**Background**

Our tea garden's automation team wants to pluck single shoots from young bushes, so that each row's yield and quality can be tracked. Hand plucking is too irregular for this. We need a small battery rover with an arm. It drives along a row, finds shoots by camera, plucks them on its right-hand side and weighs what it collects.

**Goals**

- Pluck shoots 350 to 450 mm above the path, up to 250 mm beyond the right-hand wheels.
- Pull a shoot off with 8 N. Carry 0.2 kg at the arm's tip.
- Carry and weigh up to 0.5 kg of leaf in a bin that lifts off by hand for washing.
- Cross stones and roots 50 mm high with all wheels on the ground, and climb 10°.
- Turn on the spot at the row's end.
- Work for one hour at an average of 45 W from one 11.1 V lithium pack.

**Constraints**

- Paths are 650 mm wide. The rover stays under 900 mm high, with 130 mm clear under its body.
- At most 16 kg, so that two people can lift it.
- A branch on the bush side may push the top of the camera's support with 40 N while the rover stands level. It must neither bend nor tip.
- One stop button halts every drive. Without power the arm neither drops nor swings on a 10° slope.
- Dry-weather work, with dew on the leaves and dust.
- Five rovers a year. Materials, bought parts and outside work should stay near 2,500 euros each.
- We are a small prototyping shop. Our largest print bed is 350 mm square, there is no money for moulds, and metal machining goes outside. Two technicians assemble and repair the rovers with hand tools.

# The design

**What the path and the bush ask for**

I plan for 13.6 kg, or 133 N. With 0.7 kg of leaf and payload that becomes 140 N. A 10° slope asks 140 × sin 10° = 24 N of pull, plus the drag of soft soil. The hardest case for the arm is a pluck at full stretch, with 8 N about half a metre from the shoulder.

**Keeping six wheels down on stones**

A rigid four-wheeled frame is cheapest. But with this 444 mm track, a 50 mm stone rolls it by 50/444, about 6.4°, and lifts a wheel. Tracks would scrub the path in every turn.

I choose six wheels on rockers and bogies, with a differential bar across the front. A front wheel is 160 mm ahead of the rocker pivot and the bogie pivot is 185 mm behind it. The same stone then lifts the rocker pivot by 50 × 185/345 = 27 mm, and the body rolls 3.5°. The stops allow ±20° at the rockers and ±30° at the bogies.

Each wheel has a 25 mm gearmotor mostly inside its drum. At 66 mm radius over the lugs, the rated 0.45 N m gives 6.8 N, or 41 N for six. That leaves 17 N for soft soil on the slope. At 35 rpm the rover moves at 0.24 m/s.

**Steering without bending the servo**

Turning about the middle axle needs atan(259/222) = 49° at the corner wheels, so they steer ±60°. Each steering axis runs through the wheel's middle, and drive pull does not twist it.

Hanging the wheel on the servo's output is the simplest layout. A stalled wheel pushes 1.8/0.066 = 27 N at the ground, 152 mm below the joint, which makes 4.1 N m of bending. A hobby servo's output bearings are not made for that. So a metal block over the servo's gear cover carries a hollow kingpin, 15 mm outside and 10 inside. Its section modulus is 264 mm³, so it sees 16 MPa. The servo turns the knuckle through a horn that floats between dogs, and gives torque only.

**An arm that does not lift itself**

In an arm that folds up and down, the shoulder motor must hold the arm's weight. Forearm, hand and payload are an estimated 1.3 kg at 0.35 m, or 4.5 N m. The pluck adds 8 × 0.518 = 4.1 N m. That is more than a cheap stepper gives through 20:1, and gearboxes that could hold it would eat the cost aim.

I use a SCARA arm, whose joints all turn about vertical axes. The arm's weight goes into a lead screw and bearings, its tilting moment into four 10 mm rods. The motors only swing the arm:

- Shoulder: 0.31 N m × 20 = 6.2 N m at peak. The outstretched arm asks about 1 N m on a 10° slope.
- Elbow: 16:1, 5 N m.
- Wrist: 4:1, 1.2 N m.

The shoulder's last belt pulls 6.2/0.0382 = 162 N at peak and bears 180 N. That is why the joints have 9 mm wide belts of 3 mm pitch, while 6 mm belts of 2 mm pitch serve the first stages. Each joint has one radial bearing between two thrust bearings.

The links are 228 and 136.5 mm, with 154 mm from wrist to fingertips. The lead screw has a pitch of 2 mm. A belt lift would fall without power; this screw locks. It lifts about 27 N of arm and payload plus the 8 N pull, against 100 N rated.

**Pinching instead of cutting**

A blade dulls and needs a guard. Two rubber-faced fingers pinch the stem, and the lift breaks it off. At contact the jaws move 11 mm per radian of crank, so the servo's rated 0.35 N m gives 0.35/(2 × 0.011) = 16 N at each pad. With friction of 0.5 on two faces that holds 16 N, twice what is needed. Both jaws run on one miniature rail and open to about 41 mm.

**Looking down on the bush**

The camera hangs from a boom about 0.74 m above the path, over the bush. A 40 N push at the boom's height acts 409 mm above the mast's upper collar. On 12.7 × 2 mm tube, with a modulus of 157 mm³, that is 104 MPa. 6061-T6 yields above 240 MPa.

**What gets printed and what does not**

Five rovers a year pay for no mould, so most shapes are filament-printed in PETG. Legs and links lie flat on the bed, so that they bend along their layers. The rocker is 378 mm long, so it lies turned by 32° on the 350 mm bed. Bearing seats in the knuckles, and the rod and bush seats of the lift, are reamed after printing.

The frame is sawn 20 × 20 mm aluminium profile, 360 × 280 × 150 mm. Its slots hold a laser-cut ABS floor and the printed side plates without machining. Mast, boom and cross tubes share one tube stock. The kingpin block is the only milled piece: it has just 3 mm between gear cover and knuckle, too little for plastic.

Motors, servos, bearings, belts, rods, computer and bin are catalogue parts.

**Leads across moving joints**

Wrapped leads are tied along the legs. Wires from the hand pass through the hollow elbow and lie under hooks in the upper link, below its belts. Two bundles hang beside the column with 80 mm to spare for the shoulder's 300° of turn.

**Building and repairing it**

The floor goes between the bottom rails first, then the sides, cross tubes and differential. Complete legs bolt on at one M8 pivot each. The arm base follows, then battery and boards, column, arm and mast. A hatch under the floor reaches the shoulder's belts. The bin's four nuts drop onto magnets, so it lifts off without tools.

**Check against the brief**

- Path of 650 mm: met at the wheels. 522 mm with straight wheels, 591 at the widest steering angle. At 0.7 m height the boom reaches about 60 mm past the path's edge, above the bushes.
- Turn on the spot: met, 49° of 60°. The turn sweeps a circle about 0.8 m across, so the row's end must be wider than the path.
- Stones of 50 mm: the linkage allows them; grip is to be tested. The motor clamps beside the wheels clear the ground by only 39 mm, so a stone just inside a wheel can strike one. Their ears must move to the motor's side and their collars shrink from 34 to 31 mm: 66 − 15.5 = 50.5 mm on firm ground. Where soft soil swallows the 3 mm lugs, 47.5 mm remain; whether the round collars then ride over such a stone is to be tested.
- 130 mm under the body: met between the legs, 149 mm under the lowest screw heads.
- 10° climb: met on rated torque if soil drag stays below 17 N, or below 17 − 2.4 × 1.7 = 13 N at the full 16 kg. Grip is to be tested; the rear wheels carry least.
- Plucking height: met. The fingers' middle travels from 219 to 523 mm, though the lowest part is usable only clear of the legs.
- Reach: met, 279 mm beyond the wheels at the middle of the finger pads.
- 8 N pull and 0.2 kg: met by the drives. Grip on wet stems and the arm's sag are to be tested.
- Bin, 0.5 kg: the weight is met with a 5 kg load cell. The bin holds 2.2 litres, and loose leaf will probably fill it sooner. It must grow, by an amount to be worked out from the weight of a litre of fresh shoots. Between the switch box and the front wheels' tips it can be 340 mm long, which gives 2.2 × 340/206 = 3.6 litres; for more it must widen toward the column, with the load cell moved under its middle. Lift-off for washing: met.
- One hour at 45 W: met, 11.1 × 5.2 = 58 Wh, or 1.3 hours to empty and just over one hour with a fifth left in the pack. The average draw is to be tested; brakes at elbow and wrist add 8 W while they are released.
- Height: met, 784 + 28 = 812 mm at the motor of the lengthened lift. Mass: met by estimate, 13.6 kg; the ballast and the other changes named here may add 2.4 kg at most.
- 40 N push: to be tested. The mast's tube bears it. With its mass midway between the wheels, the rover tips at 133 × 0.25/0.742 = 45 N, but with the arm stretched out to the left almost none of that margin remains. The right-hand bottom rail must carry ballast, worked out with the arm in that place: each kilogram adds 9.8 × 0.38/0.742 = 5 N and takes 1.7 N from the climb.
- Stop button: met; it cuts the supply of all drives.
- Arm without power: met at the lift and at the shoulder, where a brake holds 6 N m. Elbow and wrist have only their motors' detent, about 0.3 and 0.08 N m, against nearly the same demand at 10°. To be tested. Both need a brake like the shoulder's, good for 0.3 × 16 = 4.8 and 0.3 × 4 = 1.2 N m; the elbow's takes 28 mm off the top of the lift. That would leave 39 − 28 = 11 mm between the gripper's servo and the bin's rim, so the rods and the lead screw must be 28 mm longer.
- Dew and dust: to be tested. The kingpins' bearings and the arm's radial ones are sealed, but the arm's thrust bearings are open and the boards have no cover. The boards need a hood, and the arm's joints flat felt rings inside their 0.9 mm gaps, clear of the home switches' cams; the drivers' heat under the hood is to be tested.
- 2,500 euros: not costed. Printed pieces, hobby servos, steppers with belts and a single milled part serve it.

Two compromises remain at the hand. The gripper's servo hangs 38 mm below the fingers' middle, so shoots must stand that far above the leaves around them. Its lead loops lower still and may catch.

I have not drawn the changes named above yet, so the model that follows lacks them. All of them must be in it before I release it.

design.py (build123d, millimetres) builds the pieces and their assembly, and ends with product, the parts list, where each made piece names the folder of its shop programs. Its other words: bodies: what moves as one, the first standing still; joins: how the copies of a body hold; joints: a tree, each at 0 in the pose drawn; stops: copies that meet at the end of a range; loops: pins that close a linkage; couples: gears, screws, belts and cables; rolls: how it runs on the floor; cables: drawn only; order: each copy with the way it comes from, and how far; show: about six seconds of the product at work; along: threaded on before the wire is fixed; bends: pressed aside as the other moves; carries: the load of its use; yearly: how many are made in a year; spec: the ratings, loads, sizes and flows of such a product; drives: what moves each axis; tools: tool points with their payload; tolerances: datums, sizes and fits that matter, by piece. Part 1 of 5:

FILE: design.py
"""Tea-leaf plucking rover: rocker-bogie chassis, SCARA arm, camera mast and weighed bin. x forward, y left, z up."""

import functools
import math
from contextlib import contextmanager

from build123d import *


# Printed holes and seats
LEAD_IN, PRESS = 0.5, 0.06
PILOT = {2.2: 1.8, 2.9: 2.4, 3.5: 2.9}  # for tapping screws
CLEAR = {2.2: 2.6, 2.9: 3.4, 3: 3.4, 4: 4.5, 5: 5.5, 8: 8.4}
INSERT_L = {3: 4, 4: 6, 5: 7}  # heat-set inserts, 1 wider than their thread
NUT_TRAP = 5  # for an M4 lock nut
WASHERS = {3: (7, 3.2, 0.5), 4: (9, 4.3, 0.8), 8: (16, 8.4, 1.6)}  # outside, bore, thickness
B608, B625 = (8, 22, 7), (5, 16, 5)  # bore, outside, width

# Frame of 20 x 20 profile, slot 6
PROFILE, SLOT_W, SLOT_LIP, SLOT_FLOOR, CORE_D = 20, 6.2, 1.6, 4, 4.2
FRAME_L, FRAME_W, FRAME_Z0, FRAME_Z1 = 360, 280, 155, 305
POST_X, RAIL_Y = (FRAME_L - PROFILE) / 2, (FRAME_W - PROFILE) / 2
INNER_X, INNER_Y = POST_X - PROFILE / 2, RAIL_Y - PROFILE / 2
SILL_Z, LINTEL_Z = FRAME_Z0 + PROFILE, FRAME_Z1 - PROFILE
POST_L, POST_TAP = FRAME_Z1 - SILL_Z, 14
BRACKET_T, BRACKET_HOLE = 3, 12
TONGUE, PANEL_T = 4.5, 6  # floor and side plates lie in the slots
FLOOR_Z = FRAME_Z0 + (PROFILE + PANEL_T) / 2
CORNER_L, CORNER_T, CORNER_FLOOR = 42, 3.04, 18  # plates under the corners tie rails, post and floor together
CORNER_HOLES, FLOOR_SPACER = [(20, 0), (35, 0), (0, 20), (0, 35)], FLOOR_Z - PANEL_T - FRAME_Z0
WINDOW, HATCH, HATCH_T, HATCH_CORNER, HATCH_OFFSET = (60, 175), (82, 183), 3, 5, 49.5  # under the shoulder's belts
TUBE_D, TUBE_WALL = 12.7, 2  # cross tubes, mast and boom
TUBE_FIT, PIN_HOLE, SLIT = TUBE_D + 0.2, 3.1, 1.5
CROSS_Z, CLAMP_T, CLAMP_L, CLAMP_HOLES, CLAMP_PIN = 281, 5, 40, 16, 26
CROSS_L = 2 * (INNER_Y - CLAMP_T) - 1

# Wheels
WHEEL_R, WHEEL_W, DRUM_WALL = 63, 76, 2.5
LUG_H, LUG_ROWS, LUGS_IN_ROW, LUG_PITCH = 3, 24, 5, 13
AXLE_Z, WHEEL_Y = WHEEL_R + LUG_H, 222
MIDDLE_X, AXLE_PITCH = -14, 259
FRONT_X, REAR_X = MIDDLE_X + AXLE_PITCH, MIDDLE_X - AXLE_PITCH
RING_IN, RING_OUT, RING_SCREW_R, RING_SCREWS, HUB_FLANGE_T = 19, 22, 37, 8, 7
HUB_BASE_R, HUB_TIP_R, HUB_FLANGE_R = 32, 13.5, 41
GEARMOTOR_D, GEARMOTOR_L, GEARMOTOR_HOLES, GEARMOTOR_FACE = 25, 58, 17, 5
COUPLING_FACE, COUPLING_L, COUPLING_R, COUPLING_SET = 21, 12, 8, 12.5
LEG_IN, LEG_OUT, MOTOR_WALL = -55, -41, 3  # from the wheel's middle plane
PINCH_Y, PINCH_Z, PINCH_W, PINCH_SLIT, SPOT_FACE = -22, -48, 18, 5, 1

# Steering with standard servos
SERVO_L, SERVO_W, SERVO_UP, SERVO_DOWN, SERVO_MID = 40.4, 20, 10, 26.7, -10.1
SERVO_EAR_T, SERVO_SPLINE_D, SERVO_SPLINE_Z = 2.5, 5.9, 15.4
SERVO_HOLES = [(SERVO_MID + x, y) for x in (-24.75, 24.75) for y in (-5, 5)]
SERVO_CASE_SCREWS = [(SERVO_MID + x, y) for x in (-18, 18) for y in (-7.8, 7.8)]
SERVO_LEAD_W, SERVO_LEAD_OUT = 5, 4.5  # the way for the lead's grommet
SERVO_GEAR_D = 12  # the output's gear keeps it in the case
HORN_Z, HORN_HUB_D = 15.1, 8.6
SERVO_SEAT_Z, BOX_Z0, BOX_Z1, BOX_L, BOX_W = 165, 160, 186, 57, 26
KNUCKLE_TOP, KNUCKLE_T, KNUCKLE_W, KNUCKLE_NOSE, KNUCKLE_R, KNUCKLE_CORNER = 152 - AXLE_Z, 12, 34, 17, 24, 5
COVER_HOLES = [(x, z) for x in (-10, 10) for z in (168, 175.5, 183)]

# Kingpins, measured from the servo's seat toward the wheel
F6802, F6802_FLANGE, KNUCKLE_SEAT, KNUCKLE_RECESS = (15, 24, 5), (26, 1.1), 23.97, 26.4  # two flanged bearings in one reamed seat
CIRCLIP_T, CIRCLIP_GROOVE, CIRCLIP_SLOT, CIRCLIP_EDGE, KINGPIN_PLAY = 1, 14.3, 1.1, 1.1, 0.3  # DIN 471, 15 x 1
KINGPIN_D, KINGPIN_SHOULDER, KINGPIN_BORE = F6802[0] - 0.02, 17.6, 10  # the bearings slide on by hand
KINGPIN_ROOT = SERVO_SEAT_Z - AXLE_Z - KNUCKLE_TOP
CIRCLIP_FACE = KINGPIN_ROOT + KNUCKLE_T + KINGPIN_PLAY + CIRCLIP_T
KINGPIN_END = CIRCLIP_FACE + CIRCLIP_EDGE
BLOCK_W, BLOCK_RIM, BLOCK_EAR, BLOCK_FLOOR, BLOCK_UNDER, BLOCK_HOLE = 25, SERVO_SEAT_Z - BOX_Z0 + 0.4, 8.5, SERVO_UP + 0.2, KINGPIN_ROOT - 1, 3.9
BLOCK_L, BLOCK_TUB_L, BLOCK_POCKET, BLOCK_CORNER = 56, 42.5, (SERVO_L + 0.5, SERVO_W + 0.5), 1.8
BLOCK_PILOT = (13.2, 11.8)  # it centres the kingpin on the collar round the servo's output
COUPLER_L, HORN_FACE, HORN_T, HORN_W = 10, 20, 2, 8  # the coupler sets the horn under the kingpin's end
DOG_H, DOG_HALF, HORN_PLAY = 5, (11, 8), 0.3  # the horn's arms lie between dogs under the knuckle

# Rockers and bogies
PIVOT_X, PIVOT_Z, ROCKER_W, ROCKER_SWING = 85, 247, 26, 20
ROCKER_Y = WHEEL_Y - ROCKER_W / 2
ROCKER_HUB_R, SLEEVE_D, SLEEVE_L, SLEEVE_FLAT, CAP_T, CAP_SCREW_R = 19, 32, 24, 14.5, 3, 15
FRONT_SLOPE, FRONT_DEPTH, FRONT_HOLES = -33, 17, [37 + 21 * k for k in range(5)]
REAR_KNEE, REAR_SLOPE, REAR_L, REAR_DEPTH, REAR_HOLES = 37, 31, 173, 21, [26 * k for k in range(6)]
BOGIE_X = PIVOT_X - REAR_KNEE - REAR_L * math.cos(math.radians(REAR_SLOPE))
BOGIE_Z = PIVOT_Z - REAR_L * math.sin(math.radians(REAR_SLOPE))
ROCKER_ON_BED = 32  # the rocker lies across the printer's bed
BOGIE_Y, BOGIE_W, BOGIE_SWING, BOGIE_SLOPE, BOGIE_DEPTH, BOGIE_DROP = WHEEL_Y + LEG_OUT, 22, 30, 7.5, 18, 5
BOGIE_HOLES, BOGIE_BOLTS = [41 + 20.5 * k for k in range(5)], [(21, -8), (39, -15)]
BOGIE_PEG_R, BOGIE_PEG_HALF, MOUNT_PEG_R, MOUNT_PEG_HALF, STOP_LUG = (17, 24), 22, (23, 31), 20, 40
SPACER_D, PIVOT_SPACER_D, SPACER_BORE = 9.525, 11.112, 8.2  # 3/8 and 7/16 inch bar
ROCKER_SPACER_L, BOGIE_SPACER_L = ROCKER_W + SLEEVE_L - 2 * B608[2], BOGIE_W - 2 * B608[2]
PLATE_REAR_X, PLATE_Y = 28, RAIL_Y - PANEL_T / 2
PLATE_SCREWS = (42, 106)  # through the rails into the side plate's edges
MOUNT_NOSE, ROCKER_NOSE = ROCKER_Y - SLEEVE_L - WASHERS[8][2] - FRAME_W / 2, ROCKER_Y - BOGIE_Y - BOGIE_W - WASHERS[8][2]
MOUNT_SLEEVE_L, KNEE_SLEEVE_L = FRAME_W / 2 - PLATE_Y + MOUNT_NOSE, ROCKER_W + ROCKER_NOSE  # the pivot bolts clamp steel alone
SLEEVE_SEAT, SLEEVE_PROUD = 11.03, 0.2  # reamed; the knee's sleeve stands out of the plastic
MOUNT_R, MOUNT_T, MOUNT_BOLT_R, MOUNT_BOLT_ANGLES = 52, 10, 40, (30, 150, 210, 330)

# Differential
LINK_Y, LINK_Z, LINK_W, LINK_H, LINK_L, LINK_TAIL = 190, 292, 26, 14, 105, 7
LEVER_T, LEVER_RING_W, LEVER_SLIT, LEVER_EAR_R = 10, 18, 15, 26
LEVER_SCREWS = (4.5, 13.5)
BAR_X, BAR_H, BAR_BACK, BAR_HALF, BAR_RECESS = 248, 16, -26, 182, 2
SPINE, SPINE_X = 9.525, -17
SPINE_HALF, SPINE_PINS, EYE_NUT_Y = 170, (48, 122), 156
EYE_SPACER, EYE_W, EYE_SHANK = 4, 8, 27
FORK_HALF, FORK_T, FORK_BACK, FORK_REAR, FORK_SCREWS = 36, 5, 11, -9, [(-27, 12), (27, 12)]
FORK_UNDER, FORK_PINS = -10, (-14, 14)

# Arm
COLUMN_X, COLUMN_Y, LINK1, LINK2 = 100, -34, 228, 136.5
ELBOW_POSE, WRIST_POSE, LINK1_Z = 86, 94, 612
SHOULDER_RANGE, ELBOW_RANGE, WRIST_RANGE = (-135, 165), 150, 160  # the mast bounds the shoulder
STEPPER_W, STEPPER_L, STEPPER_PILOT, STEPPER_SHAFT = 42.3, 40, 22, 24  # NEMA 17
BRAKE_D, BRAKE_L = 40, 28  # on the shoulder motor's back
FLANGE_PIN = (4, 10)  # two spring pins place each flange of the arm, one way round only
BASE_PINS, TURNTABLE_PINS, ELBOW_PINS, GRIP_PINS = [(57, -51), (30, 51)], [(0, 27), (-27, 0)], [(-31, 0), (0, 31)], [(21, 0), (0, 21)]
STEPPER_HOLES = [(x, y) for x in (-15.5, 15.5) for y in (-15.5, 15.5)]
BASE_H, BASE_R, BASE_END, BASE_WALL = 60, 58, 146, 3
BASE_SCREWS = [(x, y) for x in (0, 115) for y in (-51, 51)] + [(-51, 0)]
CAP_R, CAP_PLATE, CAP_COVER, SHELL = 60, 7, 23, 2.4
CAP_SCREW_ANGLES, CAP_SCREW_Z = (90, 180), 5
ROD_D, ROD_L, ROD_OFFSET, ROD_CLAMP_W, ROD_CLAMP_H, ROD_PINCH, ROD_PINCH_Z = 10, 480, 34, 16, 20, 9.5, 12
ROD_R, ROD_ANGLES = ROD_OFFSET * math.sqrt(2), (45, 135, 225, 315)
LEAD_X, LEAD_L, LEAD_PITCH, LEAD_NUT_R, LEAD_TOP = 34, 450, 2, 8, 27
LEAD_FOOT, LEAD_JOURNAL, LEAD_POST = ROD_L + CAP_PLATE - LEAD_TOP - LEAD_L, 6, 21  # the screw's turned end stands in a 625 bearing
LINK_R, LINK1_H, LINK2_H, LINK2_PLATE, CARRIAGE_NOSE, CARRIAGE_DECK, ROOT_T = 38, 45, 40, 8, 56, 5, 10
BUSH_D, BUSH_SEAT, BUSH_L, BUSH_TOP, BUSH_KEEPER = 19, 18.97, 47, LINK1_H - 1.5, 13
ROD_RELIEF, BUSH_RELIEF = 3.5, 1.6  # the seats are wider at the floor, where the reamer stops short
ROOT_BOLTS = [(y, z) for y in (-26, 26) for z in (17, 35)]
LINK1_POSTS = [(x, y) for x in (112, 180) for y in (-32, 32)]
LINK2_POSTS, ELBOW_BOLT_R, ELBOW_BOLT_ANGLES = [(95, -31), (95, 31)], 31, (60, 120, 240, 300)
SWITCH_T, SWITCH_HOLES, SWITCH_REACH, SWITCH_TAG, SWITCH_HOLDER_H, CAM_H = 6.4, [(-4.75, 0), (4.75, 0)], 11.5, 8, 10, 3
LEVER_TIP, LIFT_SWITCH_IN = 6.5, SWITCH_REACH - CAM_H  # the lever trips 9.1 from the switch's holes and bottoms at 8.3
CAM_DWELL, CAM_RAMP = 6, 12  # degrees each way
LINK1_CABLE_HOLE, LINK1_HOOKS, LEAD_WAY = (162, -14), [(142, -23), (78, 0)], (12, 4.2)  # the forearm's leads lie on the plate, under the belts
TIE_POST_D, LINK1_TIE, CARRIAGE_TIE, CARRIAGE_CABLE_X = 6, (186, 0, 25), (-35, -11, 6), -37
CAP_CABLE, CAP_TIE = (-46, 12), (-46, 18.5, 13)  # the lift's leads leave the top cap, tied to a post inside it
COVER_CUP = 3  # sinks the screws of the upper arm's cover

# Arm joints, measured from the coupler's side of the plate that carries them
JOINT_PLATE, WASHER_RECESS, RADIAL_W, PULLEY_WEB, JOINT_BORE, JOINT_BOLT_R, JOINT_GAP = 10, 1, 7, 6.5, 12, 11, 0.9
JOINT_PIN, JOINT_PIN_R, JOINT_PIN_TOP = (4, 24), 10.5, 10
SHOULDER = {"radial": (35, 47), "thrust": (40, 60, 13), "ball": 7.144, "teeth": 80, "coupler": 22, "r": 42, "nut": 15}
ELBOW = {"radial": (30, 42), "thrust": (35, 52, 12), "ball": 6.35, "teeth": 64, "coupler": 19.5, "r": LINK_R, "nut": 11.5}  # the wrist too
TURNTABLE_BOLT_R, WRIST_NECK_R, WRIST_NECK_H = 27, 32, 11.5
GT2 = {"name": "GT2", "pitch": 2, "width": 6, "land": 0.254, "back": 0.376, "face": 7.5, "grams": 0.015}  # from the motors; grams a tooth
GT3 = {"name": "3GT", "pitch": 3, "width": 9, "land": 0.381, "back": 0.889, "face": 10, "grams": 0.066}  # onto the joints: it bears 180 N
LOW_BELT, HIGH_BELT = 21.5, 31.75
MOTOR_TEETH, LARGE_TEETH, SMALL_TEETH, WRIST_TEETH = 20, 90, 18, 16  # shoulder 20:1, elbow 16:1, wrist 4:1
COMPOUND_FLOOR, COMPOUND_Z1 = 5.5, 36.5
COMPOUND_Z0 = COMPOUND_FLOOR + WASHERS[8][2]
COMPOUND_SLIDE, SHOULDER_SLIDE, WRIST_SLIDE = 1.2, 2.5, 2  # each way, to tension the belts
COMPOUND_SPACER_L = COMPOUND_Z1 - COMPOUND_Z0 - 2 * B608[2]
SHOULDER_COMPOUND_X, SHOULDER_MOTOR_X = 70.2, 114.5
ELBOW_COMPOUND_X, ELBOW_MOTOR_X, WRIST_MOTOR_X = 142.3, -9, -1.1
IDLER_X, IDLER_Y, IDLER_D, IDLER_W = 92, 17, 13, 10
DECK_Z = FLOOR_Z + BASE_H
TURNTABLE_Z = DECK_Z + SHOULDER["coupler"]
ROD_Z = TURNTABLE_Z + CAP_PLATE
TOP_Z = ROD_Z + ROD_L + CAP_PLATE

# Gripper, from the underside of link 2 on the wrist axis
GRIP_PLATE_R, GRIP_PLATE_T, GRIP_BACK, GRIP_WALL, GRIP_HALF, GRIP_BOTTOM, GRIP_FLOOR = 33, 5, -10, 6, 24, -72, -57.4
GRIP_BOLTS, GRIP_BODY_BOLTS = [(x, y) for x in (-15, 15) for y in (-15, 15)], [(-12, -64.5), (12, -64.5)]
CRANK_X, CRANK_R, CRANK_T, CRANK_POSE, JAW_LINK, JAW_LINK_T = 36, 14, 3.5, 82, 24, 3.5
CRANK_OPEN, CRANK_TOUCH, CRANK_SHUT, CRANK_TOP = 20, 105, 109, GRIP_FLOOR + HORN_Z + CRANK_T  # the pads meet at CRANK_TOUCH, and are then squeezed
JAW_RAIL_X, JAW_RAIL_Z, JAW_RAIL, JAW_RAIL_SINK = 61, -61.4, (9, 105, 6.5), 3.5  # miniature profile rail, size 9
JAW_RAIL_SCREWS = [(JAW_RAIL_X, y) for y in (-40, 0, 40)]
JAW_BLOCK, JAW_BLOCK_GAP, JAW_BLOCK_HOLES = (20, 28.9, 10), 2, [(x, y) for x in (-7.5, 7.5) for y in (-5, 5)]  # its carriages
JAW_BACK, JAW_FRONT, JAW_TOP, JAW_WALL, JAW_PLATE_T, JAW_HEEL = 13, 71, -43, 3, 5.4, 16
FINGER_X0, FINGER_X1, FINGER_Z, FINGER_H, FINGER_T, JAW_ARM_T = 87, 154, -46.5, 25, 9.6, 8
PAD_SIZE, PAD_CORNER, RUBBER_T, RUBBER_PROUD, PAD_X = 22, 2, 3, 2, FINGER_X1 - 12.5  # rubber on the fingers' inner faces
FINGER_SCREWS = [(x, z) for x in (92, 101) for z in (-7.5, 7.5)]

# Mast and boom; along the boom x runs outward and y forward
MAST_X, MAST_Y, MAST_Z0, MAST_Z1, MAST_PINS = -25, -72, FLOOR_Z + CLAMP_T, 730, (FLOOR_Z + CLAMP_PIN, 319, 680)  # it stands in a clamp on the floor
STAY_TOP, STAY_HOLES, EAR_T, RAIL_TIES = 333, 13, 5, (-45, 5)
BOOM_Z, BOOM_TURN, BOOM_X0, BOOM_X1, BOOM_PINS, SOCKET_D = 742, -69, 12, 268, (32, 128, 225), 20
COMPUTER_X, COMPUTER_Z, CASE_L, CASE_W, CASE_H, CASE_SPLIT = 237, 18, 94, 70, 29, 23.5
COMPUTER_HOLES = [(x + 10, y) for x in (-29, 29) for y in (-24.5, 24.5)]  # Raspberry Pi, 58 x 49
CAMERA_AT, CAMERA_PLATE, CAMERA_HOLES = (300, -21, -8), 5.6, [(x, y) for x in (-6.25, 6.25) for y in (-10.5, 10.5)]
RIBBON_W, RIBBON_T, RIBBON = 14, 0.3, [(283, 8, 40.6), (287, 7, 39.5), (291, -8, 29), (296, -18, 20), (297, -21, 10), (294, -21, 0), (290, -21, -3), (290, -21, -8)]
TIE_W, TIE_T, TIE_ROOM, RAIL_BUNDLE = 3, 1, 7, 8  # cable ties
CONVERTER_AT, CONVERTER_HOLES = (130, 14, -4), [(-27, -14), (27, -14)]

# Bin and switch box
CELL_X, CELL_Y, CELL_Z, CELL_L, CELL_W, CELL_EARS, PAD_T = 137, 162, 320, 80, 12.7, 17, 8
CELL_FIXED, CELL_LOADED = [(0, -35), (0, -20)], [(0, 20), (0, 35)]
BIN_X, BIN_Y, BIN_FOOT, BIN_MOUTH, BIN_H, BIN_WALL = 167, 195, (184, 100), (206, 122), 108, 1.2
BIN_STEP, BIN_ARCH = 2, 124  # the floor is raised between a foot at each end
MAGNET, MAGNETS, PAD_SINK = (8, 3), [(x, y) for x in (-12, 62) for y in (20, 46)], 2.6  # the bin's four nuts drop into the pad, onto magnets
PANEL_X, PANEL_L, PANEL_Y, PANEL_H, PANEL_EARS = -98, 94, (-12, 30), 53, 54
PANEL_LEDGE = (1.5, 25)  # the lower half of the box's face stands proud
MAIN_SWITCH_AT, MAIN_SWITCH_TABS, STOP_AT, STOP_WALL, STOP_TAB = (12, 37), (0, 7), (-24, 30), 3.4, (4.4, 6.7)

# Electronics
BATTERY_X, BATTERY = -70, (138, 46, 26)
STRAP_XS, STRAP_W, STRAP_T = (BATTERY_X - 38, BATTERY_X + 38), 16, 1.2
SOCKET_AT, SOCKET_HOLES, FUSE_AT, FUSE_HOLES, LUG_T = (-122, 78), [(0, -12.5), (0, 12.5)], (-72, 96), [(-19, 0), (19, 0)], 3
SHELF_X, SHELF_SIZE, SHELF_T, SHELF_POST = -72, (160, 224), 3, 40
SHELF_POSTS = [(x, y) for x in (-130, -10) for y in (-45, 45)]
SHELF_Z = FLOOR_Z + SHELF_POST + SHELF_T
BOARD_AT, BOARD_SIZE, BOARD_T, BOARD_POST = (-100, -32), (150, 100), 2, 50
BOARD_HOLES = [(x, y) for x in (-70, 70) for y in (-45, 45)]
BOARD_POSTS = [(BOARD_AT[0] - y, BOARD_AT[1] + x) for x, y in BOARD_HOLES]
STEPPER_AXES = ("lift", "elbow", "wrist", "shoulder")
SERVO_AXES = ("left front", "left rear", "gripper", "right front", "right rear")
HEADERS = {**{f"{axis} motor": (24 * k - 56, -44) for k, axis in enumerate(STEPPER_AXES)}, **{f"{axis} home": (24 * k - 44, -44) for k, axis in enumerate(STEPPER_AXES)},
           **{f"{axis} servo": (2 - 7 * k, 43) for k, axis in enumerate(SERVO_AXES)}, "left signals": (-38, 44), "right signals": (-55, 44), "scale": (-69, 31), "serial": (-69, -8),
           "battery": (69, -22), "main switch": (56, -44), "computer": (42, -44), "stop": (26, 24), "brake": (38, -30),
           "left wheels": (56, 44), "right wheels": (43, 44), "servo supply": (30, 44), "servo rail": (13, 44)}
MODULE_FOOT = 4.6
DRIVER_AT, DRIVER_HOLES = [(-100, -84), (-100, 84)], [(x, y) for x in (-24, 24) for y in (-21, 21)]
SUPPLY_AT, SUPPLY_HOLES = (-88, 0), [(-27, -20), (27, 20)]
AMPLIFIER_AT, AMPLIFIER_HOLES = (-25, 88), [(-13, 0), (13, 0)]


# Features that the pieces share; each acts on the part being built

ADD, CUT = Mode.ADD, Mode.SUBTRACT
HERE, MIDDLE = Location(), [(0, 0)]
SKETCH_ON = {"z": Plane.XY, "x": Plane.YZ, "y": Plane.XZ}


def polar(r, angle, centre=(0, 0)):
    return centre[0] + r * math.cos(math.radians(angle)), centre[1] + r * math.sin(math.radians(angle))


def ring_of(r, count, start=0):
    return [polar(r, start + 360 * k / count) for k in range(count)]


def shifted(spots, x, y=0):
    return [(u + x, v + y) for u, v in spots]


def level(axis, at):
    """The sketch plane across an axis: its coordinates are x, y or y, z or x, z."""
    return SKETCH_ON[axis].offset(-at if axis == "y" else at)


def block(xs, ys, zs, mode=ADD, at=HERE):
    with Locations(at * Pos(sum(xs) / 2, sum(ys) / 2, sum(zs) / 2)):
        Box(abs(xs[1] - xs[0]), abs(ys[1] - ys[0]), abs(zs[1] - zs[0]), mode=mode)


def boss(d, lo, hi, spots=MIDDLE, axis="z", mode=ADD, at=HERE):
    with Locations(*[at * level(axis, (lo + hi) / 2).location * Pos(*spot) for spot in spots]):
        Cylinder(d / 2, abs(hi - lo), mode=mode)


def holes(d, lo, hi, spots=MIDDLE, axis="z", at=HERE):
    boss(d, lo, hi, spots, axis, CUT, at)


def pad(sketch, lo, hi, axis="z", mode=ADD, at=HERE):
    """Extrudes a sketch, or a list of corners, along an axis."""
    shape = Face(Wire.make_polygon(sketch)) if isinstance(sketch, list) else sketch
    plane = Plane(at * level(axis, (lo + hi) / 2 + abs(hi - lo) * (0.5 if axis == "y" else -0.5)).location)
    extrude(plane * shape, amount=abs(hi - lo), dir=plane.z_dir, mode=mode)


def turned(profile, mode=ADD, at=HERE):
    """Revolves corners (radius, z) about z."""
    revolve(at * Face(Wire.make_polygon([(r, 0, z) for r, z in profile])), Axis.Z.located(at), mode=mode)


def seat(d, mouth, floor, at=HERE):
    """A bore along z with a lead-in at its mouth."""
    turned([(0, mouth), (d / 2 + LEAD_IN, mouth), (d / 2, mouth + math.copysign(LEAD_IN, floor - mouth)), (d / 2, floor), (0, floor)], CUT, at)


def insert_holes(size, mouth, way, spots, axis="z", deep=3):
    holes(size + 1, mouth, mouth + way * (INSERT_L[size] + deep), spots, axis)


def pin_holes(mouth, way, spots):
    """For one half of each flange pin."""
    for place in spots:
        seat(FLANGE_PIN[0], mouth, mouth + way * (FLANGE_PIN[1] + 1) / 2, Pos(*place))


def swapped(spots):
    return [(y, x) for x, y in spots]


def hexagon(flats):
    return ring_of(flats / math.sqrt(3), 6)


def sector(radii, start, end):
    inner, outer = ([polar(r, a) for a in (start, (start + end) / 2, end)] for r in radii)
    return Face(Wire([Edge.make_three_point_arc(*inner), Edge.make_line(inner[2], outer[2]), Edge.make_three_point_arc(*outer[::-1]), Edge.make_line(outer[0], inner[0])]))


def slot(start, end, width):
    with BuildSketch() as outline:
        SlotCenterPoint(((start[0] + end[0]) / 2, (start[1] + end[1]) / 2), end, width)
    return outline.sketch


def rounded(xs, ys, radius):
    with BuildSketch() as outline:
        with Locations((sum(xs) / 2, sum(ys) / 2)):
            RectangleRounded(xs[1] - xs[0], ys[1] - ys[0], radius)
    return outline.sketch


def mirrored(part, about):
    with BuildPart() as other:
        add(part)
        mirror(about=about, mode=Mode.REPLACE)
    return other.part


def sleeve(outside, bore, length):
    with BuildPart() as tube:
        boss(outside, 0, length)
        holes(bore, 0, length)
    return tube.part


# Frame

def profile_corners():
    """Outline of the 20 x 20 profile."""
    half, lip = PROFILE / 2, PROFILE / 2 - SLOT_LIP
    side = [(half - 0.3, half - 0.3), (half - 1, half), (SLOT_W / 2, half), (SLOT_W / 2, lip), (5.5, lip), (5.5, 6.6), (2.9, SLOT_FLOOR)]
    side += [(-x, y) for x, y in side[:0:-1]]
    return [corner for turn in (lambda x, y: (x, y), lambda x, y: (-y, x), lambda x, y: (-x, -y), lambda x, y: (y, -x)) for corner in (turn(*p) for p in side)]


def profile(length):
    pad(profile_corners(), -length / 2, length / 2, "x")
    holes(CORE_D, -length / 2, length / 2, axis="x")


def make_long_rail():
    with BuildPart() as rail:
        profile(FRAME_L)
        holes(CLEAR[5], -PROFILE / 2, PROFILE / 2, [(-POST_X, 0), (POST_X, 0)])
        holes(CLEAR[2.9], -PROFILE / 2, PROFILE / 2, [(x, 0) for x in PLATE_SCREWS])
    return rail.part


def make_cross_rail():
    with BuildPart() as rail:
        profile(2 * INNER_Y)
    return rail.part


def make_top_rail():
    with BuildPart() as rail:
        profile(2 * INNER_X)
        holes(CLEAR[2.9], -PROFILE / 2, PROFILE / 2, [(x, 0) for x in PLATE_SCREWS])
    return rail.part


def make_post():
    with BuildPart() as post:
        profile(POST_L)
        holes(5, -POST_L / 2, POST_TAP - POST_L / 2, axis="x")  # M5
    return post.part


def corner_outline():
    edge = PROFILE / 2
    return [(-edge, -edge), (-edge, CORNER_L), (edge, CORNER_L), (CORNER_L, edge), (CORNER_L, -edge)]


def make_corner_plate():
    """The post stands over the origin; the rails run along x and y."""
    with BuildPart() as plate:
        pad(corner_outline()[::-1], 0, CORNER_T)
        holes(CLEAR[5], 0, CORNER_T)
        holes(CLEAR[4], 0, CORNER_T, CORNER_HOLES + [(CORNER_FLOOR, CORNER_FLOOR)])
    return plate.part


FLOOR_SIZE = 2 * (INNER_X + TONGUE), 2 * (INNER_Y + TONGUE)
FLOOR_CORNERS = [(u * (POST_X - CORNER_FLOOR), v * (RAIL_Y - CORNER_FLOOR)) for u in (-1, 1) for v in (-1, 1)]
FLOOR_PINS = shifted(swapped(BASE_PINS), COLUMN_X, COLUMN_Y)
CLAMP_SCREWS = [(0, -CLAMP_HOLES), (0, CLAMP_HOLES)]
HATCH_AT, HATCH_SCREWS = (COLUMN_X, COLUMN_Y + HATCH_OFFSET), [(x, y) for x in (-36, 36) for y in (-70, 70)]
FLOOR_HOLES = SHELF_POSTS + shifted(swapped(BASE_SCREWS), COLUMN_X, COLUMN_Y) + shifted(swapped(CLAMP_SCREWS), MAST_X, MAST_Y)
SUPPLY_SCREWS = shifted(SOCKET_HOLES, *SOCKET_AT) + shifted(FUSE_HOLES, *FUSE_AT)
FLOOR_INSERTS = shifted(HATCH_SCREWS, *HATCH_AT) + SUPPLY_SCREWS
STRAP_SLOTS = [(x, side * (BATTERY[1] / 2 + 3)) for side in (-1, 1) for x in STRAP_XS]
STRAP_SLOT = (STRAP_W + 2, 6)


def make_floor():
    with BuildPart() as floor:
        Box(*FLOOR_SIZE, PANEL_T, align=(Align.CENTER, Align.CENTER, Align.MIN))
        holes(CLEAR[4], 0, PANEL_T, FLOOR_HOLES)
        insert_holes(3, 0, 1, FLOOR_INSERTS)
        insert_holes(4, 0, 1, FLOOR_CORNERS)
        holes(FLANGE_PIN[0], 0, PANEL_T, FLOOR_PINS)
        with Locations(*STRAP_SLOTS):
            Box(*STRAP_SLOT, 2 * PANEL_T, mode=CUT)
        with Locations(HATCH_AT):
            Box(*WINDOW, 2 * PANEL_T, mode=CUT)
    return floor.part


def make_floor_hatch():
    with BuildPart() as hatch:
        with BuildSketch():
            RectangleRounded(*HATCH, HATCH_CORNER)
        extrude(amount=HATCH_T)
        holes(CLEAR[3], 0, HATCH_T, HATCH_SCREWS)
    return hatch.part


def make_cross_tube():
    with BuildPart() as tube:
        boss(TUBE_D, -CROSS_L / 2, CROSS_L / 2, axis="x")
        holes(TUBE_D - 2 * TUBE_WALL, -CROSS_L / 2, CROSS_L / 2, axis="x")
        holes(PIN_HOLE, -TUBE_D, TUBE_D, [(side * (INNER_Y - CLAMP_PIN), 0) for side in (-1, 1)], "y")
        holes(PILOT[2.9], -TUBE_D, TUBE_D, [(x, 0) for x in FORK_PINS])
    return tube.part


def cross_pin(spot, axis):
    """For an M3 bolt that goes through socket and tube and draws the socket's slit shut; head and nut lie on pads."""
    for side in (-1, 1):
        boss(8, side * (TUBE_FIT / 2 + 0.5), side * SOCKET_D / 2, [spot], axis)
    holes(3.2, -SOCKET_D / 2, SOCKET_D / 2, [spot], axis)


def make_tube_clamp():
    with BuildPart() as clamp:
        pad(rounded((-PROFILE / 2, PROFILE / 2), (-CLAMP_HOLES - 6, CLAMP_HOLES + 6), 4), 0, CLAMP_T)
        boss(19, CLAMP_T, CLAMP_L)
        seat(TUBE_FIT, CLAMP_L, CLAMP_T)
        holes(CLEAR[4], 0, CLAMP_T, CLAMP_SCREWS)
        boss(10, TUBE_FIT / 2 + 0.5, SOCKET_D / 2 + 2, [(0, CLAMP_PIN)], "x")
        pad(shifted(hexagon(5.7), 0, CLAMP_PIN), SOCKET_D / 2, SOCKET_D / 2 + 2, "x", CUT)  # it holds the nut
        cross_pin((0, CLAMP_PIN), "x")
        block((-SLIT / 2, SLIT / 2), (-SOCKET_D, SOCKET_D), (CLAMP_T + 6, CLAMP_L), CUT)
    return clamp.part


MOUNT_BOLTS = [polar(MOUNT_BOLT_R, a) for a in MOUNT_BOLT_ANGLES]


@functools.cache
def make_side_plate_right():
    back, front, low, high = PLATE_REAR_X - PIVOT_X, INNER_X - PIVOT_X, SILL_Z - PIVOT_Z, LINTEL_Z - PIVOT_Z
    notch = PROFILE + 2
    with BuildPart() as plate:
        pad([(back, low), (front, low), (front, high - notch), (front - notch, high - notch), (front - notch, high), (back, high)], 0, FRAME_W / 2 - PLATE_Y)
        block((back, front - notch), (low - TONGUE, high + TONGUE), (0, PANEL_T))
        block((front, front + TONGUE), (low + 1, high - notch - 12), (0, PANEL_T))
        for lo, hi in ((low - TONGUE, low + 14), (high - 14, high + TONGUE)):
            holes(PILOT[2.9], lo, hi, [(x - PIVOT_X, PANEL_T / 2) for x in PLATE_SCREWS], "y")
        seat(PIVOT_SPACER_D + 0.1, FRAME_W / 2 - PLATE_Y, 0)
        holes(CLEAR[4], 0, PROFILE, MOUNT_BOLTS)
    return plate.part


def make_side_plate_left():
    return mirrored(make_side_plate_right(), Plane.XY)


def make_rocker_mount():
    nose = ROCKER_Y - SLEEVE_L - FRAME_W / 2
    with BuildPart() as mount:
        turned([(0, 0), (MOUNT_R, 0), (MOUNT_R, MOUNT_T - 1), (MOUNT_R - 1, MOUNT_T), (14, MOUNT_T), (14, MOUNT_NOSE), (0, MOUNT_NOSE)])
        for k in range(6):
            pad([(12, MOUNT_T), (MOUNT_R - 4, MOUNT_T), (12, nose - 5)], -2, 2, "y", at=Rot(0, 0, 60 * k))
        pad(sector(MOUNT_PEG_R, 270 - MOUNT_PEG_HALF, 270 + MOUNT_PEG_HALF), MOUNT_T, nose + LEVER_T)
        pad(sector((12, MOUNT_PEG_R[0]), 270 - MOUNT_PEG_HALF, 270 + MOUNT_PEG_HALF), MOUNT_T, nose - 3)
        seat(SLEEVE_SEAT, MOUNT_NOSE, 0)
        holes(CLEAR[4], 0, MOUNT_T, MOUNT_BOLTS)
    return mount.part


# Legs: x forward, y up, z outward

def servo_pocket(lo, hi, at):
    """The servo goes in foot first, its lead in the notch; at is the servo's own place."""
    end = SERVO_MID + SERVO_L / 2
    block((end - SERVO_L - 0.3, end + 0.3), (-SERVO_W / 2 - 0.25, SERVO_W / 2 + 0.25), (lo, hi), CUT, at)
    pad(slot((0, 0), (end + SERVO_LEAD_OUT - SERVO_LEAD_W / 2, 0), SERVO_LEAD_W), lo, hi, mode=CUT, at=at)
    holes(PILOT[3.5], -12, 0, SERVO_HOLES, at=at)


def servo_box(at):
    """The box round an upturned servo."""
    xs, top, bottom = (SERVO_MID - BOX_L / 2, SERVO_MID + BOX_L / 2), SERVO_SEAT_Z - BOX_Z1, SERVO_SEAT_Z - BOX_Z0
    pad(rounded(xs, (top, bottom), 2), -BOX_W / 2, BOX_W / 2, "y", at=at)
    servo_pocket(top - 10, bottom, at)
    block(xs, (-SERVO_W / 2 - 0.25, SERVO_W / 2 + 0.25), (0, bottom + 5), CUT, at)
    holes(2.5, -BOX_W, BOX_W, [(SERVO_MID + x, z) for x in (-16, 16) for z in (-4, -14)], "y", at)
    holes(2.5, 0, xs[1], [(0, z) for z in (-4, -14)], "x", at)


def bearing_pair(lo, hi):
    """Two 608 seats, one from each face, with a shoulder between."""
    holes(18, lo, hi)
    seat(B608[1] - PRESS, lo, lo + B608[2])
    seat(B608[1] - PRESS, hi, hi - B608[2])


ROCKER_TAIL = BOGIE_X - PIVOT_X, BOGIE_Z - PIVOT_Z


@functools.cache
def make_rocker_right():
    knee, tail = (-REAR_KNEE, 0), ROCKER_TAIL
    box_x, box_low, box_high = FRONT_X + SERVO_MID - BOX_L / 2 - PIVOT_X, BOX_Z0 - PIVOT_Z, BOX_Z1 - PIVOT_Z
    upper, lower = (polar(FRONT_DEPTH / 2, FRONT_SLOPE + a) for a in (90, -90))
    run = lambda start, height: start[0] + (height - start[1]) / math.tan(math.radians(FRONT_SLOPE))
    with BuildPart() as rocker:
        with BuildSketch():
            Circle(ROCKER_HUB_R)
            Polygon(lower, (run(lower, box_low + 8), box_low + 8), (box_x + 2, box_low + 2), (box_x + 2, box_high), (run(upper, box_high), box_high), upper, align=None)
            add([slot(knee, (0, 0), REAR_DEPTH), slot(knee, tail, REAR_DEPTH)])
            with Locations(tail):
                Circle(14.5)
            with Locations(*[polar(r, FRONT_SLOPE) for r in FRONT_HOLES]):
                Circle(5, mode=CUT)
            with Locations(*[polar(r, 180 + REAR_SLOPE, knee) for r in REAR_HOLES]):
                Circle(6, mode=CUT)
        extrude(amount=ROCKER_W)
        servo_box(Pos(FRONT_X - PIVOT_X, SERVO_SEAT_Z - PIVOT_Z, ROCKER_W / 2) * Rot(90, 0, 0))
        boss(SLEEVE_D, -SLEEVE_L, 0)
        block((-SLEEVE_D, SLEEVE_D), (-SLEEVE_D, -SLEEVE_FLAT), (-SLEEVE_L, -5), CUT)  # the flat that drives the lever
        bearing_pair(-SLEEVE_L, ROCKER_W)
        holes(PILOT[2.2], ROCKER_W - 8, ROCKER_W, ring_of(CAP_SCREW_R, 6, 30))
        gap = ROCKER_Y - BOGIE_Y - BOGIE_W
        boss(WASHERS[8][0] + 2, SLEEVE_PROUD - ROCKER_NOSE, 0, [tail])
        seat(SLEEVE_SEAT, SLEEVE_PROUD - ROCKER_NOSE, ROCKER_W, Pos(*tail))
        pad(sector(BOGIE_PEG_R, REAR_SLOPE - BOGIE_PEG_HALF, REAR_SLOPE + BOGIE_PEG_HALF), -gap - 7, 0, at=Pos(*tail))
    with BuildPart() as on_bed:
        add(rocker.part, rotation=(0, 0, ROCKER_ON_BED))
    return on_bed.part


def make_rocker_left():
    return mirrored(make_rocker_right(), Plane.XY)


def make_rocker_spacer():
    return sleeve(PIVOT_SPACER_D, SPACER_BORE, ROCKER_SPACER_L)


def make_bogie_spacer():
    return sleeve(PIVOT_SPACER_D, SPACER_BORE, BOGIE_SPACER_L)


def make_mount_sleeve():
    return sleeve(PIVOT_SPACER_D, SPACER_BORE, MOUNT_SLEEVE_L)


def make_knee_sleeve():
    return sleeve(PIVOT_SPACER_D, SPACER_BORE, KNEE_SLEEVE_L)


def make_pulley_spacer():
    return sleeve(SPACER_D, SPACER_BORE, COMPOUND_SPACER_L)


def make_rocker_cap():
    with BuildPart() as cap:
        turned([(9.5, 0), (ROCKER_HUB_R, 0), (ROCKER_HUB_R, CAP_T - 0.6), (ROCKER_HUB_R - 0.6, CAP_T), (10.5, CAP_T), (9.5, CAP_T - 1)])
        holes(CLEAR[2.2], 0, CAP_T, ring_of(CAP_SCREW_R, 6, 30))
    return cap.part


@functools.cache
def make_bogie_right():
    box_x, out = REAR_X - BOGIE_X, WHEEL_Y - BOGIE_Y
    slope = math.tan(math.radians(BOGIE_SLOPE))
    knee, low, high = box_x + BOX_W / 2, -BOGIE_DROP - BOGIE_DEPTH / 2, BOGIE_DEPTH / 2 - BOGIE_DROP
    stops = (REAR_SLOPE - BOGIE_PEG_HALF - BOGIE_SWING, REAR_SLOPE + BOGIE_PEG_HALF + BOGIE_SWING)
    with BuildPart() as bogie:
        with BuildSketch():
            Circle(16)
            Polygon((0, low), (0, high), (knee + 12, high - (knee + 12) * slope), (knee, BOX_Z1 - BOGIE_Z), (box_x - BOX_W / 2, BOX_Z1 - BOGIE_Z),
                    (box_x - BOX_W / 2, BOX_Z0 - BOGIE_Z), (knee, BOX_Z0 - BOGIE_Z), (knee + 12, low - (knee + 12) * slope), align=None)
            add([slot((0, 0), BOGIE_BOLTS[1], 22), sector((15, BOGIE_PEG_R[1]), stops[1], stops[1] + STOP_LUG)])
            with Locations(*[polar(r, 180 - BOGIE_SLOPE, (0, -BOGIE_DROP)) for r in BOGIE_HOLES]):
                Circle(5, mode=CUT)
        extrude(amount=BOGIE_W)
        pad(sector((BOGIE_PEG_R[0] - 1.5, BOGIE_PEG_R[1] + 1), *stops), BOGIE_W - 8, BOGIE_W, mode=CUT)
        servo_box(Location(Plane((box_x, SERVO_SEAT_Z - BOGIE_Z, out), (0, 0, 1), (0, -1, 0))))
        end = out + SERVO_MID + BOX_L / 2
        holes(PILOT[2.2], end - 7, end, shifted(COVER_HOLES, box_x, -BOGIE_Z))
        bearing_pair(0, BOGIE_W)
        insert_holes(4, 0, 1, BOGIE_BOLTS)
    return bogie.part


def make_bogie_left():
    return mirrored(make_bogie_right(), Plane.XY)


def make_servo_cover():
    with BuildPart() as cover:
        pad(rounded((-15, 15), (BOX_Z0 - SERVO_SEAT_Z, BOX_Z1 - SERVO_SEAT_Z + 8), 2), 0, CAP_T)
        holes(CLEAR[2.2], 0, CAP_T, shifted(COVER_HOLES, 0, -SERVO_SEAT_Z))
    return cover.part


def motor_tube():
    """Holds a gearmotor about the origin, with pinch ears under its inner end."""
    boss(KNUCKLE_W, LEG_IN, LEG_OUT)
    block((-PINCH_W / 2, PINCH_W / 2), (PINCH_Y - 5, -12), (LEG_IN, LEG_OUT))
    boss(GEARMOTOR_D + 2 * MOTOR_WALL, LEG_OUT, GEARMOTOR_FACE + MOTOR_WALL)
    seat(GEARMOTOR_D + 0.2, LEG_IN, GEARMOTOR_FACE)
    holes(7.5, 0, 10)
    holes(CLEAR[3], 0, 10, ring_of(GEARMOTOR_HOLES / 2, 2))
    block((-PINCH_SLIT / 2, PINCH_SLIT / 2), (PINCH_Y - 6, 0), (LEG_IN, LEG_IN + 35), CUT)  # the can is 0.6 thinner than the gearbox
    holes(CLEAR[2.9], 0, PINCH_W, [(PINCH_Y, PINCH_Z)], "x")
    holes(6.2, PINCH_W / 2 - SPOT_FACE, PINCH_W, [(PINCH_Y, PINCH_Z)], "x")
    holes(PILOT[2.9], -PINCH_W, 0, [(PINCH_Y, PINCH_Z)], "x")


@functools.cache
def make_middle_leg_right():
    bolts = shifted(BOGIE_BOLTS, BOGIE_X - MIDDLE_X, BOGIE_Z - AXLE_Z)
    with BuildPart() as leg:
        with BuildSketch():
            with BuildLine():
                Polyline((-72, 50), polar(11, 180, bolts[0]), bolts[0], polar(11, 20, bolts[1]), (-32, 58))
                RadiusArc((-32, 58), (12, 12), 120)
                Line((12, 12), (-8, -14))
                RadiusArc((-8, -14), (-72, 50), 150)
            make_face()
            add(slot(*bolts, 22))
        extrude(amount=LEG_OUT - LEG_IN)
        add(leg.part.moved(Pos(0, 0, LEG_IN)), mode=Mode.REPLACE)
        motor_tube()
        holes(CLEAR[4], LEG_IN, LEG_OUT, bolts)
    return leg.part


def make_middle_leg_left():
    return mirrored(make_middle_leg_right(), Plane.XY)


def make_knuckle():
    under = KNUCKLE_TOP - KNUCKLE_T
    dogs, sunk = under - DOG_H, F6802_FLANGE[1]
    with BuildPart() as knuckle:
        with BuildSketch(Plane.YZ) as side:
            Polygon((0, LEG_IN), (KNUCKLE_TOP, LEG_IN), (KNUCKLE_TOP, KNUCKLE_NOSE), (under, KNUCKLE_NOSE), (under, LEG_OUT), (0, LEG_OUT), align=None)
            fillet(side.vertices().sort_by_distance((KNUCKLE_TOP, LEG_IN))[0], KNUCKLE_R)
            fillet(side.vertices().sort_by_distance((under, LEG_OUT))[0], KNUCKLE_R - 13)
            Polygon((under, -DOG_HALF[0]), (under, DOG_HALF[0]), (dogs, DOG_HALF[1]), (dogs, -DOG_HALF[1]), align=None)
            with Locations((dogs, 0)):
                Rectangle(2 * (HORN_T + 1), HORN_W + HORN_PLAY, mode=CUT)
            with Locations((73, -42), (60, -48), (46, -48), (32, -48)):
                Circle(3, mode=CUT)
        extrude(amount=KNUCKLE_W / 2, both=True)
        chamfer(knuckle.edges().filter_by(Axis.Y).group_by(Axis.Z)[-1], KNUCKLE_CORNER)
        motor_tube()
        holes(6, -KNUCKLE_W / 2, KNUCKLE_W / 2, axis="y")  # the driver's way to the horn screw
        block((-KNUCKLE_RECESS / 2, KNUCKLE_RECESS / 2), (dogs, under), (-DOG_HALF[0], DOG_HALF[0]), CUT)  # the lower bearing goes in between the dogs
        for outside, floor in ((KNUCKLE_TOP, KNUCKLE_TOP - sunk), (under, under + sunk)):
            holes(KNUCKLE_RECESS, outside, floor, axis="y")
            seat(KNUCKLE_SEAT, floor, under + KNUCKLE_T / 2, Rot(-90, 0, 0))
    return knuckle.part

def make_kingpin_block():
    """A cap over the servo's gear cover, on the servo's four screws. Its hollow kingpin carries the knuckle"""
    along = lambda length: (SERVO_MID - length / 2, SERVO_MID + length / 2)
    across_it = lambda width: (-width / 2, width / 2)
    r, groove, groove_z = KINGPIN_D / 2, CIRCLIP_GROOVE / 2, CIRCLIP_FACE - CIRCLIP_SLOT
    with BuildPart() as kingpin:
        block(along(BLOCK_L), across_it(SERVO_W), (SERVO_EAR_T, BLOCK_RIM))
        block(along(BLOCK_POCKET[0]), across_it(SERVO_W), (SERVO_EAR_T, BLOCK_RIM), CUT)
        block(along(BLOCK_L), across_it(BLOCK_W), (BLOCK_RIM, BLOCK_EAR))
        block(along(BLOCK_TUB_L), across_it(BLOCK_W), (BLOCK_EAR, BLOCK_UNDER))
        turned([(0, BLOCK_UNDER), (KINGPIN_SHOULDER / 2, BLOCK_UNDER), (KINGPIN_SHOULDER / 2, KINGPIN_ROOT), (r, KINGPIN_ROOT),
                (r, groove_z), (groove, groove_z), (groove, CIRCLIP_FACE), (r, CIRCLIP_FACE), (r, KINGPIN_END - LEAD_IN), (r - LEAD_IN, KINGPIN_END), (0, KINGPIN_END)])
        pad(rounded(along(BLOCK_POCKET[0]), across_it(BLOCK_POCKET[1]), BLOCK_CORNER), BLOCK_RIM, BLOCK_FLOOR, mode=CUT)
        seat(BLOCK_PILOT[0], BLOCK_FLOOR, BLOCK_PILOT[1])
        holes(KINGPIN_BORE, BLOCK_FLOOR, KINGPIN_END)
        holes(BLOCK_HOLE, SERVO_EAR_T, BLOCK_EAR, SERVO_HOLES)
    return kingpin.part


RING_HOLES = ring_of(RING_SCREW_R, RING_SCREWS, 180 / RING_SCREWS)


def make_wheel_drum():
    half, inner = WHEEL_W / 2, WHEEL_R - DRUM_WALL
    with BuildPart() as lug:
        with BuildSketch(Plane.YZ.offset(WHEEL_R - 0.3)):
            Rectangle(5, 9)
        with BuildSketch(Plane.YZ.offset(AXLE_Z)):
            Rectangle(1.2, 3.6)
        loft(ruled=True)
    with BuildPart() as drum:
        turned([(inner - 1.5, -half), (WHEEL_R - 0.6, -half), (WHEEL_R, 0.6 - half), (WHEEL_R, half - 0.6), (WHEEL_R - 0.6, half), (WHEEL_R - 2.2, half),
                (HUB_FLANGE_R + 1, RING_OUT), (HUB_BASE_R + 0.15, RING_OUT), (HUB_BASE_R + 0.15, RING_IN), (HUB_FLANGE_R + 2, RING_IN), (inner, half - 4), (inner, 4 - half), (inner - 1.5, 2.5 - half)])
        holes(CLEAR[2.9], RING_IN, RING_OUT + 1, RING_HOLES)
        with Locations(*[Rot(0, 0, 360 * row / LUG_ROWS) * Pos(0, 0, (k - (LUGS_IN_ROW - 1) / 2) * LUG_PITCH) for row in range(LUG_ROWS) for k in range(LUGS_IN_ROW)]):
            add(lug.part)
    return drum.part


def make_wheel_hub():
    back, tip = RING_IN - HUB_FLANGE_T, WHEEL_W / 2 + 1
    with BuildPart() as hub:
        turned([(11.2, back + LEAD_IN), (11.7, back), (HUB_FLANGE_R, back), (HUB_FLANGE_R, RING_IN), (HUB_BASE_R, RING_IN), (HUB_BASE_R, RING_OUT), (HUB_TIP_R, tip), (1.75, tip), (1.75, COUPLING_FACE), (11.2, COUPLING_FACE)])
        holes(PILOT[2.9], back, tip, RING_HOLES + ring_of(COUPLING_R, 4, 45))
        block((0, HUB_FLANGE_R), (-2.5, 2.5), (back, COUPLING_SET + 2.5), CUT)  # the key's way to the set screw
    return hub.part


# Differential

LEVER_L = LINK_Z - PIVOT_Z


def make_rocker_lever():
    ear = Rot(0, 0, LEVER_SLIT)
    stop = MOUNT_PEG_HALF + ROCKER_SWING
    with BuildPart() as lever:
        boss(SLEEVE_D + 10, 0, LEVER_RING_W)
        block((15, LEVER_EAR_R + 4.5), (-13, 7), (0, LEVER_RING_W), at=ear)
        pad([(-12, 15), (12, 15), (6, LEVER_L), (-6, LEVER_L)], 0, LEVER_T)
        boss(12, 0, LEVER_T, [(0, LEVER_L)])
        for side in (-1, 1):
            pad(sector((20, MOUNT_PEG_R[1]), 270 + side * stop, 270 + side * (stop + STOP_LUG)), 0, LEVER_T)
        with BuildSketch():
            Circle(SLEEVE_D / 2 + 0.05)
            with Locations((0, -SLEEVE_FLAT - 0.05)):
                Rectangle(SLEEVE_D, 5, align=(Align.CENTER, Align.MAX), mode=CUT)
        extrude(amount=LEVER_RING_W, mode=CUT)
        block((10, 40), (-0.75, 0.75), (0, LEVER_RING_W), CUT, ear)
        holes(CLEAR[2.9], 0, 7, [(LEVER_EAR_R, z) for z in LEVER_SCREWS], "y", ear)
        holes(PILOT[2.9], -13, 0, [(LEVER_EAR_R, z) for z in LEVER_SCREWS], "y", ear)
        holes(4.3, 0, LEVER_T, [(0, LEVER_L)])
    return lever.part


def make_differential_link():
    with BuildPart() as link:
        block((-LINK_TAIL, LINK_L), (-LINK_W / 2, LINK_W / 2), (-LINK_H / 2, LINK_H / 2))
        chamfer(link.edges().filter_by(Axis.Z), 1.5)
        block((-LINK_TAIL, 24), (-LEVER_T / 2 - 1, LEVER_T / 2 + 1), (-LINK_H, LINK_H), CUT)
        holes(4.2, -LINK_W, LINK_W, axis="y")
        insert_holes(5, LINK_L, -1, MIDDLE, "x", 8)
    return link.part


def spine_socket(lo, hi, pins):
    half = SPINE / 2 + 0.12
    block((SPINE_X - half, SPINE_X + half), (lo, hi), (-half, half), CUT)
    holes(PILOT[2.9], -BAR_H, BAR_H, [(SPINE_X, y) for y in pins])


def make_differential_centre():
    with BuildPart() as centre:
        pad([(BAR_BACK, -62), (-6, -62), (18, -22), (18, 22), (-6, 62), (BAR_BACK, 62)], -BAR_H / 2, BAR_H / 2)
        chamfer(centre.edges().filter_by(Axis.Z), 1)
        top = BAR_H / 2 - BAR_RECESS
        pad([(-30, BAR_H / 2), (-26, top), (26, top), (30, BAR_H / 2)], BAR_BACK, 20, "x", CUT)
        block((-5, 20), (-62, 62), (top, BAR_H / 2), CUT)
        holes(13, -BAR_H, BAR_H)
        seat(B625[1] - PRESS, top, top - B625[2])
        seat(B625[1] - PRESS, -BAR_H / 2, B625[2] - BAR_H / 2)
        spine_socket(-62, 62, (-SPINE_PINS[0], SPINE_PINS[0]))
    return centre.part


def make_differential_end():
    with BuildPart() as end:
        pad([(BAR_BACK, 111), (-7, 111), (-7, 130), (7, 146), (7, BAR_HALF), (BAR_BACK, BAR_HALF)], -BAR_H / 2, BAR_H / 2)
        chamfer(end.edges(), 1)
        spine_socket(111, SPINE_HALF + 0.5, SPINE_PINS[1:])
        holes(5.2, 147, BAR_HALF, axis="y")
        pad([(BAR_BACK, 4.1), (BAR_BACK, -4.1), *hexagon(8.2)[5:], *hexagon(8.2)[:2]], EYE_NUT_Y - 6.6, EYE_NUT_Y, "y", CUT)  # the spine shuts the nut in
    return end.part


def make_differential_spine():
    """It carries the bar's bending from end to end."""
    with BuildPart() as spine:
        Box(2 * SPINE_HALF, SPINE, SPINE)
        holes(PIN_HOLE, -SPINE, SPINE, [(side * y, 0) for side in (-1, 1) for y in SPINE_PINS])
    return spine.part


FORK_LOW, FORK_HIGH = LINK_Z - CROSS_Z - BAR_H / 2 - 1, LINK_Z - CROSS_Z + BAR_H / 2 - BAR_RECESS + 1


def make_differential_bracket():
    """A slit collar on the front cross tube, with a fork for the bar."""
    tip, top = (BAR_X - POST_X, 0), FORK_HIGH + FORK_T
    with BuildPart() as bracket:
        pad(rounded((FORK_REAR, FORK_BACK), (FORK_UNDER, top), 2), -FORK_HALF, FORK_HALF, "y")
        cheek = [(FORK_BACK - 2, 3 - FORK_HALF), polar(9, -70, tip), polar(9, 70, tip), (FORK_BACK - 2, FORK_HALF - 3)]
        for lo, nose in ((FORK_LOW - FORK_T, FORK_LOW), (FORK_HIGH, FORK_HIGH - 1)):
            pad(cheek, lo, lo + FORK_T)
            boss(18, lo, lo + FORK_T, [tip])
            boss(8, nose, nose + 1, [tip])
        seat(TUBE_D, FORK_HALF, -FORK_HALF, Rot(90, 0, 0))
        block((-0.75, 0.75), (-FORK_HALF, FORK_HALF), (0, top), CUT)
        holes(5.2, -30, 30, [tip])
        holes(CLEAR[4], FORK_REAR, FORK_BACK, FORK_SCREWS, "x")
        holes(8.2, FORK_BACK - SPOT_FACE, FORK_BACK, FORK_SCREWS, "x")
        holes(PIN_HOLE, FORK_UNDER, 0, [(0, y) for y in FORK_PINS])
        for screw in FORK_SCREWS:
            pad(shifted(hexagon(7.2), *screw), FORK_REAR, FORK_REAR + NUT_TRAP, "x", CUT)
    return bracket.part


# Belts and pulleys

def pitch_r(kind, teeth):
    return teeth * kind["pitch"] / (2 * math.pi)


def pulley_outline(kind, teeth):
    """The grooves, the first on +x; their sizes go by the pitch."""
    r, pitch = pitch_r(kind, teeth), kind["pitch"]
    return [polar(r - kind["land"] - deep * pitch, 360 * (k + along) / teeth) for k in range(teeth) for along, deep in ((-0.325, 0), (-0.21, 0.39), (0.21, 0.39), (0.325, 0))]


class Belt:
    """The pitch line round wheels (x, y, radius), anticlockwise; a negative radius presses on the back. The first wheel is turned by turn."""

    def __init__(self, kind, teeth, wheels, turn=0):
        pairs = list(zip(wheels, wheels[1:] + wheels[:1]))
        leaves = [math.atan2(b[1] - a[1], b[0] - a[0]) - math.acos((a[2] - b[2]) / math.dist(a[:2], b[:2])) for a, b in pairs]
        self.kind, self.teeth, self.wraps, run = kind, teeth, [], 0
        for k, (a, b) in enumerate(pairs):
            sweep = (leaves[k] - leaves[k - 1]) % math.tau - (math.tau if a[2] < 0 else 0)
            self.wraps.append((run, a, leaves[k - 1], sweep))
            run += a[2] * sweep + math.sqrt(math.dist(a[:2], b[:2]) ** 2 - (a[2] - b[2]) ** 2)
        self.length, self.pitch = run, run / teeth
        self.first = ((math.radians(turn) - leaves[-1]) * wheels[0][2]) % self.pitch

    def point(self, s, out):
        s %= self.length
        start, (x, y, r), meets, sweep = [wrap for wrap in self.wraps if wrap[0] <= s][-1]
        round_it = min(s - start, r * sweep)
        angle, straight = meets + round_it / r, s - start - round_it
        return x + (r + out) * math.cos(angle) - straight * math.sin(angle), y + (r + out) * math.sin(angle) + straight * math.cos(angle)

    def turn_of(self, wheel):
        """The angle at which that wheel's grooves take the teeth."""
        start, (x, y, r), meets, sweep = self.wraps[wheel]
        return math.degrees(meets + ((self.first - start) % self.pitch) / r)


SMALL_R, LARGE_R, MOTOR_R, IDLER_R = pitch_r(GT3, SMALL_TEETH), pitch_r(GT2, LARGE_TEETH), pitch_r(GT2, MOTOR_TEETH), IDLER_D / 2 + GT2["back"]
SHOULDER_SECOND = Belt(GT3, 100, [(0, 0, pitch_r(GT3, SHOULDER["teeth"])), (SHOULDER_COMPOUND_X, 0, SMALL_R)])
SHOULDER_FIRST = Belt(GT2, 105, [(SHOULDER_COMPOUND_X, 0, LARGE_R), (SHOULDER_MOTOR_X, 0, MOTOR_R)], SHOULDER_SECOND.turn_of(1))
ELBOW_SECOND = Belt(GT3, 100, [(LINK1, 0, pitch_r(GT3, ELBOW["teeth"])), (ELBOW_COMPOUND_X, 0, SMALL_R)], ELBOW_POSE)
ELBOW_FIRST = Belt(GT2, 210, [(ELBOW_COMPOUND_X, 0, LARGE_R), (IDLER_X, IDLER_Y, -IDLER_R), (ELBOW_MOTOR_X, 0, MOTOR_R), (IDLER_X, -IDLER_Y, -IDLER_R)], ELBOW_SECOND.turn_of(1))
WRIST_BELT = Belt(GT3, 133, [(LINK2, 0, pitch_r(GT3, ELBOW["teeth"])), (WRIST_MOTOR_X, 0, pitch_r(GT3, WRIST_TEETH))], WRIST_POSE)
LOW_FACE, HIGH_FACE = ((z - kind["face"] / 2, z + kind["face"] / 2) for kind, z in ((GT3, LOW_BELT), (GT2, HIGH_BELT)))
